**Hand-over: counter rack for a snack distributor**

The customer supplies small shops and market stalls. It wants to give each one a rotating counter rack: strips of clips for packets all round, and a tray with a raised guard on top. Volume is 20,000 a year. The racks are given away, so cost matters a great deal.

**Goods**
- At least 36 packets on the clips, each in plastic film and up to 250 g.
- 5 kg in all, on the clips or in the tray. Sales are uneven, so 2 kg may hang on one side.
- The tray takes a 200 mm square box. Its guard stands at least 50 mm high, and boxes 30 mm thick must not slip through.

**Size**
- Under 520 mm tall; turns within a 420 mm circle with the clips at rest.
- Some shops have round plinths, 200 mm across. The part that stands still must fit on one.
- 2.8 kg at most when empty, as stallholders carry it daily.

**Use**
- Turns both ways, fully loaded, with 3 N at most at the outermost strip.
- A clip opens 6 mm with 20 N at most between finger and thumb. Each is refilled twice a day for three years.
- Customers tug. 30 N straight down on a packet in any clip, or on the guard, must neither tip the empty rack nor damage it.
- Stands on a 10° slope, empty or evenly loaded.
- Used indoors and under awnings, and wiped with a damp cloth. Children reach it, so no sharp edges.

**Delivery**
- Shipped in pieces. The shopkeeper builds it with one tool and no more than 20 screws, all of one kind.

The designer's answer:

**What decides the design**

Two demands pull against each other. The rack must be light, yet an empty one must stand when somebody tugs a packet far outside a 200 mm plinth. The other hard item is the clip. There are dozens on every rack, so each must be cheap, and each must hold 250 g (2.5 N) by friction on film.

**Eight strips that are also the frame**

A central column would need an arm for every clip, and one joint would take the whole tray. I put the uprights outside instead, where they carry both clips and tray.

Four uprights would need nine clips each. A hanging clip reaches 46 mm below its hole, and nine in the height available get a pitch of 41 mm at best. That leaves 9 mm between one clip's mouth and the next clip's finger ends, too little for a hand. Eight uprights with five clips each give 40 places at a 65 mm pitch, with 33 mm between clips.

The uprights stand 117 mm from the axis at the sides and 156 mm at the corners. Between them are two 220 mm square boards of 12 mm MDF, 392 mm from underside to underside.

**One rod, bent and pressed**

Each strip is 6 mm mild steel wire. Both ends turn inward and are pressed to 2.4 mm flats, with one M4 screw each. All eight are alike, which suits 160,000 a year on a bending machine.

At worst, five full packets (12.3 N) and a 30 N tug hang on one strip, 32.5 mm outside its screws. The other 3.75 kg of goods and the 1.9 kg of rack above the lower board add (3.75 + 1.9) × 9.81 / 8 = 6.9 N at 22 mm. If the lower flat took it all, that would be 42.3 × 32.5 + 6.9 × 22 = 1530 N mm. Across the screw hole the flat has a section modulus of 6.7 mm³, so it would see about 228 MPa, against a yield of 235. In fact the upper flat shares the load.

The screws enter threaded inserts in blind holes, so nothing shows on top.

**A guard that adds no screws**

Two rings of 4 mm wire are welded inside four posts. Posts with their own screws would bring the count to 20, the limit. Instead each post's foot is pressed to 1.6 mm and shares a side strip's upper screw, between board and strip. The side strips therefore sit 1.6 mm lower, and two 0.8 mm washers on each lower end make that up.

The rings are 230 mm outside and 222 mm inside, so the upper board drops through them. The gap under the lower ring is 22 mm and the gap between rings 26 mm, both less than a 30 mm box.

**A clip that hangs**

A clip fixed to the rod leaves no room for a finger behind it. I hang each one on a link of 1.2 mm stainless wire, so it lifts outward. An open hook could be lifted off. This link's ends pass each other in a 2.8 mm cross hole and are turned down on the far sides.

The jaws are 0.61 mm steel strip, folded into shallow trays. They rock on a headed pin with a rolled tail. A torsion spring of 1.1 mm wire, on a bought nylon spacer, pushes the finger ends apart.

- Spring rate: 206,000 × 1.1⁴ / (64 × 10 × 6.7) = 70 N mm per radian.
- Wound up by 95° when shut, it gives 117 N mm, or 6.8 N at lips 17.2 mm from the pin.
- Two film faces at a friction of 0.2 then hold 2.7 N.

On slick film, at a friction of 0.12, bare nickel would hold 1.6 N, and a packet weighs 2.45 N. So I have the lips dipped in soft polyurethane, which must keep a friction of at least 0.25 on any film. The coat is only 0.05 mm thick, as the shut teeth have 0.15 mm between their flanks.

The finger ends stop against the link after 65°. That limits the spring to 197 N mm, or 1.09 × 32 × 197 / (π × 1.1³) = 1640 MPa with the coil's curvature, close to the 1700 or so that it springs back from.

**The lower race is the foot**

A bought swivel would need a separate foot plate under it. I make the lower race itself the foot: a 180 mm disc of 3.42 mm galvanised steel on twelve rubber pads. It leaves 10 mm of plinth all round for careless placing. It also clears the side strips' screw heads, which sweep past 91.2 mm from the axis.

The pads put the tipping edge 86 mm out. The disc weighs π × 90² × 3.42 × 7.85 × 10⁻⁶ = 0.68 kg, and that weight is deliberate. With it the rack weighs 3.2 kg, and a packet in a corner clip, 166.5 mm out, tips it at 31.4 × 86 / 80.5 = 33.5 N. At 2.8 kg it would tip at 29 N. I put the tug first and give up the mass target until a holder on the counter takes the tug (see the end). Then the disc must lose 0.4 kg, and the thinner race be tested under the balls.

The upper race is 0.91 mm sheet. Between them run 74 balls of 5.5 mm on a 66 mm radius, each carrying about 1 N under an even load, so I leave the races soft. A tug at the edge loads a few balls much harder, and may dent the races. A shouldered rivet keeps the races together with 0.5 mm of play.

**Processes at this volume**

- Boards: routed in one set-up from below, then painted.
- Rods and posts: cut, bent, pressed and pierced. The rods' cross holes are drilled in a jig.
- Rings: bent with one radius, the seam hidden behind a post. The guard is powder coated after welding.
- Jaws: a progressive die, with one thickness and open corners. They are nickel plated, then the lips are dipped.
- Links and springs: wire former and coiler.
- Pins and rivet: cold headed.
- Races: blanked, pressed in shallow forms, then pierced.

Balls, pads, screws, washers, inserts and spacers are bought.

**Order of assembly**

The factory builds the clips, closes five onto each rod, welds the guard and drives the inserts. It fills and rivets the turntable, then screws it under the lower board through holes in the foot.

The shopkeeper screws eight strips under the lower board and stands the guard on the side strips. The upper board goes down through the rings, and the last eight screws go in.

**Check against the brief**

- Packets: met, 40 against 36.
- 250 g per packet: to be tested on ordinary and slick film, with new lips and worn ones. At the friction of 0.25 that the coat must keep, a clip holds 2.6 × 0.25 / 0.2 = 3.25 N even if the coils rub, against 2.45 N.
- 5 kg load: the rods hold. Inserts and links are to be tested.
- 2 kg on one side: met; gathered round one corner, it tips with 1.0 N m against 2.7 N m.
- Tray and guard: met; 220 mm board for a 200 mm box, rings 56 mm high against 50, gaps of 26 mm at most against 30.
- Height: met, 472 mm against 520.
- Turning circle: met, 364 mm against 420.
- Plinth: met, 180 mm on 200.
- Mass: missed, 3.2 kg against 2.8.
- Turning: met both ways, as nothing stops it; the force, 3 N at most, is to be tested.
- Clip force: met; about 12 N at 6 mm and 16 N fully open, against 20, pressed 12 mm above the pin.
- Three years of refills, about 2200 openings: to be tested, since the spring has little in hand at its stop.
- 30 N tug: with the rivet's play taken up, tipping is met on a guard corner, at about 36 N, but missed on a packet in a top corner clip. Its own weight brings the pull to 30 + 2.45 = 32.5 N, and the play leans the clip over 2 mm further out, so the 33.5 N that tips the rack falls to about 32 N. The holder must take this tug, and be tested with it. Damage to be tested; the ring works out at up to 263 MPa of 355, but its welds and the soft races are unproven.
- Slope of 10°: met; 26° empty, and about 13° with 5 kg centred 60 mm above the tray.
- Damp: to be tested on first pieces.
- Sharp edges: open; the boards, the foot's rim, the jaws and the links' cut ends are drawn square, and no process above rounds them. One must be added, and first pieces tested.
- Assembly: met; 16 equal screws against 20 and one hexagon key, plus eight loose washers.
- Cost: not costed; prices for every piece, the holder included, are needed before release.

Weak spots remain. A level push of 5.7 N at the top lifts the foot, as 2.7 N m / 0.472 m shows. A 30 N tug at a corner already hung with 2 kg tips it too, with 2.4 + 1.0 = 3.4 N m. So a magnetic holder, stuck to the counter or plinth, must grip the steel foot from below and let go to a firm lift; the screw heads pass 1.2 mm from the rim, too close for a clamp. Its grip and the centre rivet's have to be worked out and tested, and it adds cost. Nothing braces the frame but its 16 clamped ends, so its sway under full load must be worked out. The upper race's rim is the only dust seal, so the turning test must include dust. The lowest clips' mouths are 79 mm above the counter, so longer packets there will drag; the customer must be asked for their length, and those clips raised if need be.

The model that follows has neither the holder nor the thinner disc yet: both must be designed and tested before its release.

design.py (build123d, millimetres) builds the pieces and their assembly, and ends with product, the parts list, where each made piece names the folder of its shop programs. Its other words: bodies: what moves as one, the first standing still; joins: how the copies of a body hold; joints: a tree, each at 0 in the pose drawn; stops: copies that meet at the end of a range; springs: their two ends; order: each copy with the way it comes from, and how far; show: about six seconds of the product at work; carries: the load of its use; yearly: how many are made in a year; spec: the ratings, loads, sizes and flows of such a product; turn: leaves its place by turning.

FILE: design.py
"""Rotating countertop display rack: two boards, a wire guard and eight strips of five clips, on a ball turntable."""
from math import acos, atan2, cos, degrees, hypot, pi, radians, sin, sqrt, tan

from build123d import *


# Frame
HEIGHT = 472
BOARD, BOARD_T, BOARD_R = 220, 12, 20
BASE_Z = 11  # room for the turntable under the lower board
SPAN = 392  # from one board's underside to the other's
TRAY_Z = BASE_Z + SPAN
SIDE_R, CORNER_R = 117, 156  # from the rack's axis to the rods
SIDES, CORNERS = range(0, 360, 90), range(45, 360, 90)

# Tabs: the wire's end is pressed flat, flush with one side
FLAT_T, FLAT_W, TAPER = 0.4, 1.96, 1.2  # thickness, width and run-out, in wire diameters
ELBOW = 1
REACH, TAB_END, SCREW_HOLE = 22, 7, 4.8  # upright to screw, screw to tip, coarse clearance for M4

# Strip rod
ROD_D = 6
CROSS_HOLE = 2.8  # takes a hanger's two ends side by side
CLIPS, CLIP_PITCH, CLIP_DROP = 5, 65, 17
CLIP_Z = [SPAN - CLIP_DROP - i * CLIP_PITCH for i in range(CLIPS)]
TAB_T = FLAT_T * ROD_D

# Guard
GUARD, GUARD_WIRE, GUARD_BEND, POST_CHAMFER = 230, 4, 10, 0.25
RING_DROP, RING_PITCH = 3, 30
RING_Z = [HEIGHT - RING_DROP, HEIGHT - RING_DROP - RING_PITCH]
SEAM = 0.2  # a ring's ends lie behind a post and are TIG fused there, which uses up no length
SET_DOWN = 1.5  # the cross welds draw each post in by 1, and this at most: its foot's hole is a slot this much longer
FOOT_T = FLAT_T * GUARD_WIRE  # a post's foot lies between board and side strip, which sits this much lower
RELIEF_D, RELIEF_R, RELIEF_DEPTH = 9, 108, 2  # under the upper board's edge, as wide as the foot whose run-out it takes

# Fixings in the boards
SCREW_D, SCREW_L, SCREW_PITCH, SCREW_HEAD, SCREW_KEY = 4, 10, 0.7, (7.6, 2.2), 2.5  # ISO 7380 M4
INSERT_D, INSERT_L, INSERT_PITCH = 7.5, 8, 2  # M4 screw-in furniture inserts, threaded through and driven on a mandrel
WASHER_D, WASHER_BORE, WASHER_T = 9, 4.3, 0.8  # ISO 7089 M4; on the lower tabs they make up the side strips' drop
WASHERS = round(FOOT_T / WASHER_T)
INSERT_HOLE, PILOT, HOLE_DEPTH = 6, 2.5, 9.5  # blind holes

# Clip jaws: shallow trays of sheet, measured from the pin, finger end up
JAW_T = JAW_BEND = 0.61  # 24 gauge strip
JAW_CORNER = JAW_T + JAW_BEND
INNER_W, OUTER_W = 16.8, 15
BACK, FINGER, MOUTH = 8, 15, 16.5
RIM, EAR_R, EAR_ROOT, EAR_HOLE = 2.9, 3, 1, 3.2
VEE, LEAN, OPENING = 32, 8, 65  # degrees: between the shut jaws, inner jaw off plumb, travel
BITE, TOOTH_PITCH, TOOTH_BASE, TOOTH_TIP = 0.4, 2.9, 1.8, 0.8  # blunt teeth that mesh
INNER_TEETH, OUTER_TEETH = 5, 4
LIP = BACK - MOUTH * tan(radians(VEE / 2))
LIP_ROOT, LIP_TIP = LIP - BITE * cos(radians(VEE)), LIP + BITE

# Clip pin: a semi-tubular rivet
PIN_D, PIN_HEAD, PIN_HEAD_H, PIN_EDGE = 2.95, 5.5, 0.9, 0.3
PIN_TAIL, PIN_TAIL_H, PIN_BORE, PIN_BORE_IN = 4.6, 0.5, 2, 0.5  # rolled tail

# Hanger: a closed link through the rod, with an eye round each end of the pin
WIRE, WIRE_BEND = 1.2, 1.8
HANGER, HANGER_TOP, HANGER_EYES = 31, 4.3, 6.1  # between centres; half widths at rod and pin
SWING = 24.6  # degrees off plumb, where the clip leans on the rod
END_OFFSET, CLINCH = 0.65, 3  # the ends pass each other in the rod, and each is turned down on the far side
SPREAD = 35  # degrees by which each leg stands open until it is closed on the rod
EYE_R, EYE_PITCH, NECK = 2.3, 1.4, 15
TAIL_DIP, BAR_PLAY = 60, 0.05  # legs on the inner jaw's end flange and cross bar on its back keep the clip mouth down
END_STRAIGHT = HANGER_TOP + CLINCH + (pi / 2 - 2) * WIRE_BEND
EYE_START = degrees(acos(EYE_R / NECK))
EYE_WRAP = 360 + TAIL_DIP + LEAN - SWING - EYE_START
EYE_W = EYE_PITCH * EYE_WRAP / 360
EYE_TAIL = (BACK - JAW_T - BAR_PLAY - WIRE / 2 - EYE_R * sin(radians(TAIL_DIP))) / cos(radians(TAIL_DIP))

# Clip spring: each leg is seated in the corner behind a jaw's end flange
SPRING_WIRE, COIL_R, COILS, COIL_PITCH, PRELOAD = 1.1, 5, 6, 1.12, 95  # preload in degrees: 117 N mm, 7 N at the lips
ARBOR_D, ARBOR_BORE, ARBOR_L = 8, 3.2, 8  # an M3 nylon spacer on the pin keeps the coil square and the eyes apart
LEG_TIP = (BACK - JAW_T - SPRING_WIRE / 2, FINGER - JAW_CORNER)
LEG = sqrt(hypot(*LEG_TIP) ** 2 - COIL_R ** 2)
LEG_SPLAY = VEE / 2 + degrees(atan2(*LEG_TIP) - atan2(COIL_R, LEG))
COIL_WRAP = 360 * COILS + 180 - 2 * LEG_SPLAY
COIL_W = COIL_PITCH * COIL_WRAP / 360

# Turntable: the lower race is also the foot, and is thick for the weight that steadies the rack
LOWER_T, UPPER_T, BASE_D, RACE_BEND = 3.42, 0.91, 180, 2.9  # sheets, lower race, inside radius of the grooves
BALL_D, BALLS, TRACK_R, GROOVE_SLOPE = 5.5, 74, 66, 25  # a full ring of greased balls, flanks of the lower groove
SKIRT, BEAD, BEAD_SLOPE = 3.3, 3.6, 45  # the upper groove lies between a turned-down rim and a V bead
PAD_D, PAD_H, PADS, PAD_R = 10, 2.5, 12, 84.5  # at the rim: the rack stands on a polygon 86 from its axis
MOUNT_D, MOUNT_L, MOUNT_HEAD = 3.5, 9.5, (6.6, 2.9)  # pan-head tapping screws into the lower board
MOUNT_R, MOUNT_HOLE, ACCESS = 45, 4, 10  # their circle, their holes, and the driver's way through the lower race
HUB_R, DISH_R, HUB_GAP = 11, 24, 0.8  # dished middle of the upper race
RIVET_D, RIVET_HOLE, SHOULDER_D, HUB_HOLE, RIVET_HEAD, RIVET_HEAD_H = 5, 5.1, 7, 7.8, 12, 2
RIVET_TAIL, RIVET_TAIL_H, RIVET_EDGE, RIVET_PLAY = 7.5, 1.5, 0.4, 0.5
RACE_Z = PAD_H + LOWER_T  # top of the lower race
BALL_Z = BASE_Z - UPPER_T - BALL_D / 2
GROOVE_DEPTH = RACE_Z - BALL_Z + BALL_D / 2
HUB_DEPTH = BASE_Z - RACE_Z - HUB_GAP - UPPER_T
SHOULDER = HUB_GAP + UPPER_T + RIVET_PLAY

UP, DOWN = (Align.CENTER, Align.CENTER, Align.MIN), (Align.CENTER, Align.CENTER, Align.MAX)


def ring_of(r, angles, z=0):
    return [Rot(0, 0, angle) * Pos(r, 0, z) for angle in angles]


SIDE_FIXINGS, CORNER_FIXINGS = ring_of(SIDE_R - REACH, SIDES), ring_of(CORNER_R - REACH, CORNERS)
MOUNTS, RELIEFS = ring_of(MOUNT_R, CORNERS), ring_of(RELIEF_R, SIDES)


def make_board():
    with BuildPart() as board:
        with BuildSketch():
            RectangleRounded(BOARD, BOARD, BOARD_R)
        extrude(amount=BOARD_T)
        with Locations(*SIDE_FIXINGS, *CORNER_FIXINGS):
            Cylinder(INSERT_HOLE / 2, HOLE_DEPTH, align=UP, mode=Mode.SUBTRACT)
    return board.part


def make_lower_board():
    with BuildPart() as board:
        add(make_board())
        with Locations(*MOUNTS):
            Cylinder(PILOT / 2, HOLE_DEPTH, align=UP, mode=Mode.SUBTRACT)
    return board.part


def make_upper_board():
    with BuildPart() as board:
        add(make_board())
        with Locations(*RELIEFS):
            Cylinder(RELIEF_D / 2, RELIEF_DEPTH, align=UP, mode=Mode.SUBTRACT)
    return board.part


def make_wire(path, d):
    with BuildPart() as wire:
        with BuildSketch(Plane(path @ 0, z_dir=path % 0)):
            Circle(d / 2)
        sweep(path=path)
    return wire.part


def make_tab(d):
    """The pressed end of a wire beyond its elbow: it points to -x and hangs under z = 0."""
    with BuildPart() as tab:
        with BuildSketch(Plane.YZ.offset(-ELBOW * d)):
            Circle(d / 2, align=(Align.CENTER, Align.MAX))
        with BuildSketch(Plane.YZ.offset(-(ELBOW + TAPER) * d)) as flat:
            Rectangle(FLAT_W * d, FLAT_T * d, align=(Align.CENTER, Align.MAX))
        loft()
        extrude(flat.sketch, amount=(ELBOW + TAPER) * d - REACH - TAB_END)
        with Locations((-REACH, 0)):
            Hole(SCREW_HOLE / 2)
    return tab.part


def make_strip_rod():
    """Its tabs bear upward on z = 0 and z = SPAN."""
    r, low, high = ELBOW * ROD_D, -ROD_D / 2, SPAN - ROD_D / 2
    with BuildPart() as rod:
        with BuildLine(Plane.XZ) as path:
            RadiusArc((-r, low), (0, low + r), -r)
            Line((0, low + r), (0, high - r))
            RadiusArc((0, high - r), (-r, high), -r)
        add(make_wire(path.wire(), ROD_D))
        with Locations((0, 0, 0), (0, 0, SPAN)):
            add(make_tab(ROD_D))
        with Locations(*[Location((0, 0, z), (90, 0, 0)) for z in CLIP_Z]):
            Hole(CROSS_HOLE / 2)
    return rod.part


def make_guard_post():
    """Its foot stands on z = 0."""
    r, low = ELBOW * GUARD_WIRE, GUARD_WIRE / 2
    with BuildPart() as post:
        with BuildLine(Plane.XZ) as path:
            RadiusArc((-r, low), (0, low + r), -r)
            Line((0, low + r), (0, HEIGHT - TRAY_Z + FOOT_T))
        add(make_wire(path.wire(), GUARD_WIRE))
        chamfer(post.faces().sort_by(Axis.Z)[-1].edges(), POST_CHAMFER)
        add(make_tab(GUARD_WIRE), rotation=(180, 0, 0))
        with BuildSketch(), Locations((SET_DOWN / 2 - REACH, 0)):
            SlotCenterToCenter(SET_DOWN, SCREW_HOLE)
        extrude(amount=FOOT_T, mode=Mode.SUBTRACT)
    return post.part


def ring_path():
    a = (GUARD - GUARD_WIRE) / 2
    with BuildLine() as path:
        FilletPolyline((a, SEAM / 2), (a, a), (-a, a), (-a, -a), (a, -a), (a, -SEAM / 2), radius=GUARD_BEND)
    return path.wire()


def make_guard_ring():
    return make_wire(ring_path(), GUARD_WIRE)


def hanger_path(clinched=True):
    """From one end through the rod, down a leg, round the pin, across below the spring, and back the same way."""
    eye = Plane((0, HANGER_EYES, -HANGER), x_dir=(0, 0, 1), z_dir=(0, -1, 0)) * Rot(0, 0, EYE_START)
    with BuildLine() as path:
        loop = eye * Helix(EYE_PITCH, EYE_W, EYE_R, mode=Mode.PRIVATE)
        add(loop)
        corner = (eye * Rot(0, 0, EYE_WRAP) * Pos(EYE_R, EYE_TAIL, EYE_W)).position
        FilletPolyline(loop @ 1, corner, (corner.X, 0, corner.Z), radius=WIRE_BEND)
        mirror(about=Plane.XZ)
        for side in (1, -1):
            x, top, eyes = side * END_OFFSET, side * HANGER_TOP, side * HANGER_EYES
            neck = Vector(0, eyes, NECK - HANGER)
            end = [(x, -top, -CLINCH), (x, -top, 0), (x, top, 0)]
            if not clinched:  # as formed: the end is straight, and the leg stands open to pass the rod
                end = [neck + (Vector(x, y) - neck).rotate(Axis.X, -side * SPREAD) for y in (-side * END_STRAIGHT, top)]
            FilletPolyline(*end, neck, ((loop @ 0).X, eyes, (loop @ 0).Z), radius=WIRE_BEND)
    return path.wire()


def make_hanger(clinched=True):
    return make_wire(hanger_path(clinched), WIRE)


def spring_path():
    """Coil along z; the first leg lies along y."""
    with BuildLine() as path:
        coil = Helix(COIL_PITCH, COIL_W, COIL_R, center=(0, 0, -COIL_W / 2))
        PolarLine(coil @ 0, LEG, -90)
        PolarLine(coil @ 1, LEG, COIL_WRAP + 90)
    return path.wire()


def make_clip_spring():
    return make_wire(spring_path(), SPRING_WIRE)


def tooth_places(count):
    return [(i - (count - 1) / 2) * TOOTH_PITCH for i in range(count)]


def make_jaw(width, teeth):
    """Its back is at x = -BACK; rims, ears and lip point to +x."""
    side, web, bend = (width - JAW_T) / 2, JAW_T / 2 - BACK, JAW_BEND + JAW_T / 2
    top, bottom, rim, lip = FINGER - JAW_T / 2, JAW_T / 2 - MOUTH, RIM - BACK, LIP_ROOT - BACK
    with BuildPart() as jaw:
        with BuildSketch(Plane.XY.offset(JAW_CORNER - MOUTH)):  # back and side rims
            with BuildLine():
                FilletPolyline((rim, -side), (web, -side), (web, side), (rim, side), radius=bend)
            trace(line_width=JAW_T)
        extrude(amount=MOUTH + FINGER - 2 * JAW_CORNER)
        with BuildSketch(Plane.XZ):  # end flange and lip
            with BuildLine():
                FilletPolyline((rim, top), (web, top), (web, bottom), (lip, bottom), radius=bend)
            trace(line_width=JAW_T)
        extrude(amount=width / 2 - JAW_CORNER, both=True)
        with BuildSketch(Plane.XY.offset(-MOUTH)):  # teeth
            with Locations(*[(lip, y) for y in tooth_places(teeth)]):
                h = LIP_TIP - LIP_ROOT
                Polygon((0, -TOOTH_BASE / 2), (h, -TOOTH_TIP / 2), (h, TOOTH_TIP / 2), (0, TOOTH_BASE / 2), align=None)
        extrude(amount=JAW_T)
        with BuildSketch(Plane.XZ.offset(side), Plane.XZ.offset(-side)) as ear:
            Rectangle(-rim, 2 * EAR_R, align=(Align.MAX, Align.CENTER))
            with Locations((rim, 0)):
                Rectangle(EAR_ROOT, 4 * EAR_R, align=(Align.MAX, Align.CENTER))
            Circle(EAR_R)
            fillet(ear.vertices().group_by(Axis.X)[1].sort_by(Axis.Y)[1:3], EAR_ROOT)
            Circle(EAR_HOLE / 2, mode=Mode.SUBTRACT)
        extrude(amount=JAW_T / 2, both=True)
    return jaw.part


def make_inner_jaw():
    return make_jaw(INNER_W, INNER_TEETH)


def make_outer_jaw():
    return make_jaw(OUTER_W, OUTER_TEETH)


def make_clip_pin(tail_d=PIN_TAIL, tail_h=PIN_TAIL_H):
    half = INNER_W / 2
    with BuildPart() as pin:
        Cylinder(PIN_D / 2, INNER_W)
        with Locations((0, 0, half)):
            Cylinder(PIN_HEAD / 2, PIN_HEAD_H, align=UP)
        chamfer(pin.edges().sort_by(Axis.Z)[-1], PIN_EDGE)
        with Locations((0, 0, -half)):
            Cylinder(tail_d / 2, tail_h, align=DOWN)
        with Locations((0, 0, PIN_BORE_IN - half)):
            Cylinder(PIN_BORE / 2, PIN_BORE_IN + tail_h, align=DOWN, mode=Mode.SUBTRACT)
    return pin.part


def make_pressing(t, *points):
    """A round sheet whose middle runs t / 2 under the (r, z) points, with rounded bends."""
    with BuildPart() as sheet:
        with BuildSketch(Plane.XZ):
            with BuildLine():
                FilletPolyline(*[(r, z - t / 2) for r, z in points], radius=RACE_BEND + t / 2)
            trace(line_width=t)
        revolve(axis=Axis.Z)
    return sheet.part


def lower_race_form(radius=BASE_D / 2):
    slope = radians(GROOVE_SLOPE)
    apex = GROOVE_DEPTH + (RACE_BEND + LOWER_T / 2) * (1 / cos(slope) - 1)
    half = apex / tan(slope)
    return make_pressing(LOWER_T, (0, 0), (TRACK_R - half, 0), (TRACK_R, -apex), (TRACK_R + half, 0), (radius, 0))


def upper_race_form(skirt=SKIRT):
    bend, run = RACE_BEND + UPPER_T / 2, 1 / tan(radians(BEAD_SLOPE))
    rim, peak = TRACK_R + bend, bend * tan(radians(90 + BEAD_SLOPE) / 2) - bend  # rounded off, the peak is level with the top
    bead = rim - (peak + BEAD) * run
    return make_pressing(UPPER_T, (0, -HUB_DEPTH), (HUB_R, -HUB_DEPTH), (DISH_R, 0), (bead - BEAD * run, 0), (bead, -BEAD),
                         (rim, peak), (rim, -UPPER_T / 2 - skirt))


def make_race(form, centre, holes):
    with BuildPart() as race:
        add(form)
        Hole(centre / 2)
        with Locations(*MOUNTS):
            Hole(holes / 2)
    return race.part


def make_lower_race():
    return make_race(lower_race_form(), RIVET_HOLE, ACCESS)


def make_upper_race():
    return make_race(upper_race_form(), HUB_HOLE, MOUNT_HOLE)


def make_centre_rivet(tail_d=RIVET_TAIL, tail_h=RIVET_TAIL_H):
    """Its shoulder stands on z = 0."""
    with BuildPart() as rivet:
        Cylinder(SHOULDER_D / 2, SHOULDER, align=UP)
        with Locations((0, 0, SHOULDER)):
            Cylinder(RIVET_HEAD / 2, RIVET_HEAD_H, align=UP)
        chamfer(rivet.edges().sort_by(Axis.Z)[-1], RIVET_EDGE)
        Cylinder(RIVET_D / 2, LOWER_T, align=DOWN)
        with Locations((0, 0, -LOWER_T)):
            Cylinder(tail_d / 2, tail_h, align=DOWN)
    return rivet.part


# Bought parts
def make_screw(d, length, head, socket=None):
    head_d, head_h = head
    with BuildPart() as screw:
        Cylinder(head_d / 2, head_h, align=UP)
        fillet(screw.edges().sort_by(Axis.Z)[-1], 0.8 * head_h)
        with BuildSketch(Plane.XY.offset(head_h)):
            if socket:
                RegularPolygon(socket / 2, 6, major_radius=False)
            else:
                Rectangle(d, d / 4)
                Rectangle(d / 4, d)
        extrude(amount=-head_h / 2, mode=Mode.SUBTRACT)
        Cylinder(d / 2, length, align=DOWN)
    return screw.part


def make_sleeve(d, bore, length):
    with BuildPart() as sleeve:
        Cylinder(d / 2, length, align=UP)
        Hole(bore / 2)
    return sleeve.part


def make_ball():
    with BuildPart() as ball:
        Sphere(BALL_D / 2)
    return ball.part


def make_pad():
    with BuildPart() as pad:
        Cone(0.42 * PAD_D, PAD_D / 2, PAD_H, align=DOWN)
    return pad.part


# Places: the side strips come first, then the corner strips; clips count from the top.
POSTS = ring_of(SIDE_R, SIDES, TRAY_Z - FOOT_T)
STRIPS = ring_of(SIDE_R, SIDES, BASE_Z - FOOT_T) + ring_of(CORNER_R, CORNERS, BASE_Z)
HANGERS = [strip * Pos(0, 0, z) * Rot(0, -SWING, 0) for strip in STRIPS for z in CLIP_Z]
PINS = [hanger * Pos(0, 0, -HANGER) * Rot(0, SWING - LEAN, 0) for hanger in HANGERS]
SPRINGS = [pin * Rot(0, VEE / 2 + LEG_SPLAY, 0) * Rot(-90, 0, 0) for pin in PINS]

if __name__ == "__main__":
    rod, post, ring = make_strip_rod(), make_guard_post(), make_guard_ring()
    hanger, inner, outer, pin, spring = make_hanger(), make_inner_jaw(), make_outer_jaw(), make_clip_pin(), make_clip_spring()
    screw, race_screw = make_screw(SCREW_D, SCREW_L, SCREW_HEAD, SCREW_KEY), make_screw(MOUNT_D, MOUNT_L, MOUNT_HEAD)
    insert, washer = make_sleeve(INSERT_D, SCREW_D, INSERT_L), make_sleeve(WASHER_D, WASHER_BORE, WASHER_T)
    arbor, ball, pad = make_sleeve(ARBOR_D, ARBOR_BORE, ARBOR_L), make_ball(), make_pad()
    base, tray, flip = Pos(0, 0, BASE_Z), Pos(0, 0, TRAY_Z), Rot(180, 0, 0)
    assembly = Compound(children=[
        Pos(0, 0, RACE_Z) * make_lower_race(),  # Lower race-1
        base * make_upper_race(),  # Upper race-1
        Pos(0, 0, RACE_Z) * make_centre_rivet(),  # Centre rivet-1
        *[Pos(0, 0, BALL_Z) * place * ball for place in PolarLocations(TRACK_R, BALLS)],  # Ball
        *[Pos(0, 0, PAD_H) * place * pad for place in PolarLocations(PAD_R, PADS, 180 / PADS)],  # Pad
        *[Pos(0, 0, BASE_Z - UPPER_T) * place * flip * race_screw for place in MOUNTS],  # Race screw
        base * make_lower_board(),  # Lower board-1
        tray * make_upper_board(),  # Upper board-1
        *[board * place * insert for board in (base, tray) for place in SIDE_FIXINGS + CORNER_FIXINGS],  # Insert
        *[base * place * Pos(0, 0, -(i + 1) * WASHER_T) * washer for i in range(WASHERS) for place in SIDE_FIXINGS],  # Washer
        *[place * post for place in POSTS],  # Guard post
        *[Pos(0, 0, z) * Rot(0, 0, seam) * ring for z, seam in zip(RING_Z, SIDES[::2])],  # Guard ring
        *[place * rod for place in STRIPS],  # Strip rod
        *[place * Pos(-REACH, 0, z - TAB_T) * flip * screw for z in (0, SPAN) for place in STRIPS],  # Screw
        *[place * hanger for place in HANGERS],  # Hanger
        *[place * inner for place in PINS],  # Inner jaw
        *[place * Rot(0, VEE, 180) * outer for place in PINS],  # Outer jaw
        *[place * Rot(-90, 0, 0) * pin for place in PINS],  # Clip pin
        *[place * spring for place in SPRINGS],  # Clip spring
        *[place * Pos(0, 0, -ARBOR_L / 2) * arbor for place in SPRINGS],  # Arbor
    ])

SAFE_LOAD, PINCH_LOAD, HAND_LOAD = 49, 20, 30  # newtons: 5 kg of goods; a thumb on a clip's finger end; a hand on the guard or a clip
GUARD_CORNER = [(GUARD - GUARD_WIRE) / 2 - GUARD_BEND * (1 - cos(radians(45)))] * 2 + [RING_Z[0]]
CORNER_CLIP = len(SIDES) * CLIPS + 1  # of the clips, those at the corners tip the rack most
THUMB = PINS[0] * Rot(0, VEE, 0) * Pos(BACK, 0, FINGER - RIM)
ABOVE, BELOW, OUTWARD = [0, 0, 1], [0, 0, -1], (1, 0, 0)


def copies(piece, count, after=0):
    return [f"{piece}-{after + i + 1}" for i in range(count)]


def point(place, local=(0, 0, 0)):
    return list((place * Pos(local)).position)


def way(place, local):
    return list((place * Pos(local)).position - place.position)


def put(names, direction=None, travel=40):
    return {"put": names, "from": direction, "travel": travel} if direction else {"put": names}


def group(name, steps, direction, travel=40):
    return [{"group": name, "steps": steps}, put([f"@{name}"], direction, travel)]


def hinge(name, on, moves, place, **words):
    return {"name": name, "type": "hinge", "on": on, "moves": moves, "at": point(place), "axis": way(place, (0, -1, 0)), **words}


def every_clip(joint, angle):
    return {f"{joint} {i + 1}": angle for i in range(len(PINS))}

def made(name, material, finish, **words):
    return {name: {"folder": name.lower().replace(" ", "_"), "material": material, "finish": finish, **words}}


balls, pads, race_screws = copies("Ball", BALLS), copies("Pad", PADS), copies("Race screw", len(MOUNTS))
rods, posts, rings = copies("Strip rod", len(STRIPS)), copies("Guard post", len(POSTS)), copies("Guard ring", len(RING_Z))
lower_screws, upper_screws = copies("Screw", len(STRIPS)), copies("Screw", len(STRIPS), after=len(STRIPS))
lower_inserts, upper_inserts = copies("Insert", len(STRIPS)), copies("Insert", len(STRIPS), after=len(STRIPS))
washer_layers = [copies("Washer", len(SIDES), after=i * len(SIDES)) for i in range(WASHERS)]

bodies = {"foot": ["Lower race-1", "Centre rivet-1", *pads, *balls],
          "cage": ["Upper race-1", "Lower board-1", "Upper board-1", *race_screws, *rods, *posts, *rings,
                   *lower_screws, *upper_screws, *lower_inserts, *upper_inserts, *sum(washer_layers, [])]}

joins = [["Centre rivet-1", "Lower race-1", "stake"],
         *[[name, "Lower race-1", "glue"] for name in pads],  # self-adhesive
         # Resistance welds: the wires are drawn touching, before they sink into each other to a 3.5 nugget
         *[[a, b, "weld"] for a in rings for b in posts]]
joints = [{"name": "turn", "type": "hinge", "on": "foot", "moves": "cage", "at": [0, 0, RACE_Z + SHOULDER / 2], "axis": ABOVE}]
stops, springs, strip_steps = [], [], {name: [put([name])] for name in rods}
leg_tips = sorted((spring_path() @ end for end in (0, 1)), key=lambda tip: tip.Z)

# Each clip swings out with its hanger, and is pinched open against its spring.
for i, (hole, pivot, coil) in enumerate(zip(HANGERS, PINS, SPRINGS)):
    n, strip = i + 1, rods[i // CLIPS]
    bail, back, front, axle, torsion, sleeve = (f"{piece}-{n}" for piece in ("Hanger", "Inner jaw", "Outer jaw", "Clip pin", "Clip spring", "Arbor"))
    lift, pinch = f"lift {n}", f"pinch {n}"
    bodies |= {f"clip {n}": [bail, back, axle, torsion, sleeve], f"jaw {n}": [front]}
    joins.append([axle, back, "stake"])  # rolled to a set length, so that the ears aren't squeezed: the pin is captive but may turn
    joints += [hinge(lift, "cage", f"clip {n}", hole, slack=True), hinge(pinch, f"clip {n}", f"jaw {n}", pivot, range=[0, OPENING])]
    stops += [{"joint": joint, "at": at, "between": pair} for joint, at, pair in (
        (lift, 0, [back, strip]), (pinch, 0, [front, back]), (pinch, OPENING, [front, bail]))]
    springs.append({"copy": torsion, "from": [f"jaw {n}", point(coil, leg_tips[0])], "to": [f"clip {n}", point(coil, leg_tips[1])]})
    strip_steps[strip] += group(f"clip {n}", [  # the hanger's open legs go over the rod, are closed through its hole, and are clinched
        put([back]), put([bail], way(pivot, OUTWARD)), *group(f"spring {n}", [put([torsion]), put([sleeve], way(pivot, (0, 1, 0)))], way(pivot, OUTWARD)),
        put([front], way(pivot * Rot(0, VEE, 0), OUTWARD)), put([axle], way(pivot, (0, 1, 0)))], way(STRIPS[i // CLIPS], OUTWARD))

order = [put(["Lower race-1"]), put(balls[::2], ABOVE), put(balls[1::2], ABOVE), put(["Upper race-1"], ABOVE), put(["Centre rivet-1"], ABOVE),
         put(pads, BELOW), *group("base", [put(["Lower board-1"]), put(lower_inserts, BELOW)], ABOVE), put(race_screws, BELOW),
         *[put(layer, BELOW) for layer in washer_layers]]
for name, place, fixing in zip(rods, STRIPS, lower_screws):
    order += [*group(f"{name} with clips", strip_steps[name], way(place, OUTWARD)), put([fixing], BELOW)]
order += group("guard", [put(rings), *[put([name], way(place, OUTWARD)) for name, place in zip(posts, POSTS)]], ABOVE)
order += group("tray", [put(["Upper board-1"]), put(upper_inserts, BELOW)], ABOVE, 80)
order += [{"put": [name], "path": [[0, 0, -25], way(place, (80, 60, 0))]} for name, place in zip(upper_screws, STRIPS)]

product = {
    "name": "Rotating display rack with clip strips",
    "yearly": 20000,
    "pieces": {
        **made("Lower board", "MDF", "white paint"),
        **made("Upper board", "MDF", "white paint"),
        **made("Strip rod", "mild steel S235", "white paint"),  # powder coated
        **made("Guard post", "structural steel S355", "white paint"),  # bright-drawn low-carbon wire, powder coated
        **made("Guard ring", "structural steel S355", "white paint"),  # bright-drawn low-carbon wire, powder coated
        **made("Hanger", "stainless steel 304", "stainless steel", set=True),  # drawn half hard
        **made("Inner jaw", "steel DC01", "nickel"),  # lip dipped in soft polyurethane
        **made("Outer jaw", "steel DC01", "nickel"),  # lip dipped in soft polyurethane
        **made("Clip pin", "cold-heading steel C10C", "nickel", set=True),
        **made("Clip spring", "spring steel", "zinc steel", flexible=True),  # music wire, stress relieved after coiling
        **made("Lower race", "galvanised steel DX51D", "zinc steel"),
        **made("Upper race", "galvanised steel DX51D", "zinc steel"),
        **made("Centre rivet", "cold-heading steel C10C", "zinc steel", set=True),
        "Ball": {"bought": f"BALL {BALL_D}"},
        "Pad": {"bought": f"FOOT {PAD_D}x{PAD_H}"},
        "Race screw": {"bought": f"TAPPING {MOUNT_D}x{MOUNT_L}"},
        "Screw": {"bought": f"ISO7380 M{SCREW_D}x{SCREW_L}", "finish": "zinc steel"},
        "Washer": {"bought": f"ISO7089 M{SCREW_D}"},
        "Arbor": {"bought": f"nylon spacer {ARBOR_D} x {ARBOR_BORE} x {ARBOR_L}", "material": "PA6", "finish": "white plastic", "grams": 0.38},
        "Insert": {"bought": f"screw-in furniture insert M{SCREW_D} x {INSERT_L}", "material": "zinc", "finish": "zinc steel", "grams": 1.5, "threads": [
            {"male": male, "d": d, "pitch": pitch, "from": [0, 0, 0], "to": [0, 0, INSERT_L]}
            for male, d, pitch in ((False, SCREW_D, SCREW_PITCH), (True, INSERT_D, -INSERT_PITCH))]}},
    "bodies": bodies, "joins": joins, "joints": joints, "stops": stops, "springs": springs, "order": order,
    "show": [{"move": {"turn": 90}, "seconds": 1.2},
             {"move": every_clip("lift", 25), "seconds": 0.6}, {"move": every_clip("pinch", 45), "seconds": 0.7},
             {"move": every_clip("pinch", 0), "seconds": 0.5}, {"move": every_clip("lift", 0), "seconds": 0.6},
             {"move": {"turn": 360}, "seconds": 2.5}],
    "carries": [{"on": ["Upper board-1"], "newtons": SAFE_LOAD}, {"on": copies("Inner jaw", len(PINS)), "newtons": SAFE_LOAD}],
    "spec": {"size": [None, None, HEIGHT], "loads": [
        {"on": "Outer jaw-1", "newtons": PINCH_LOAD, "at": point(THUMB), "way": way(THUMB, (-1, 0, 0))},
        {"on": "Guard ring-1", "newtons": HAND_LOAD, "at": GUARD_CORNER, "way": BELOW},
        {"on": f"Inner jaw-{CORNER_CLIP}", "newtons": HAND_LOAD, "way": BELOW}]},
}
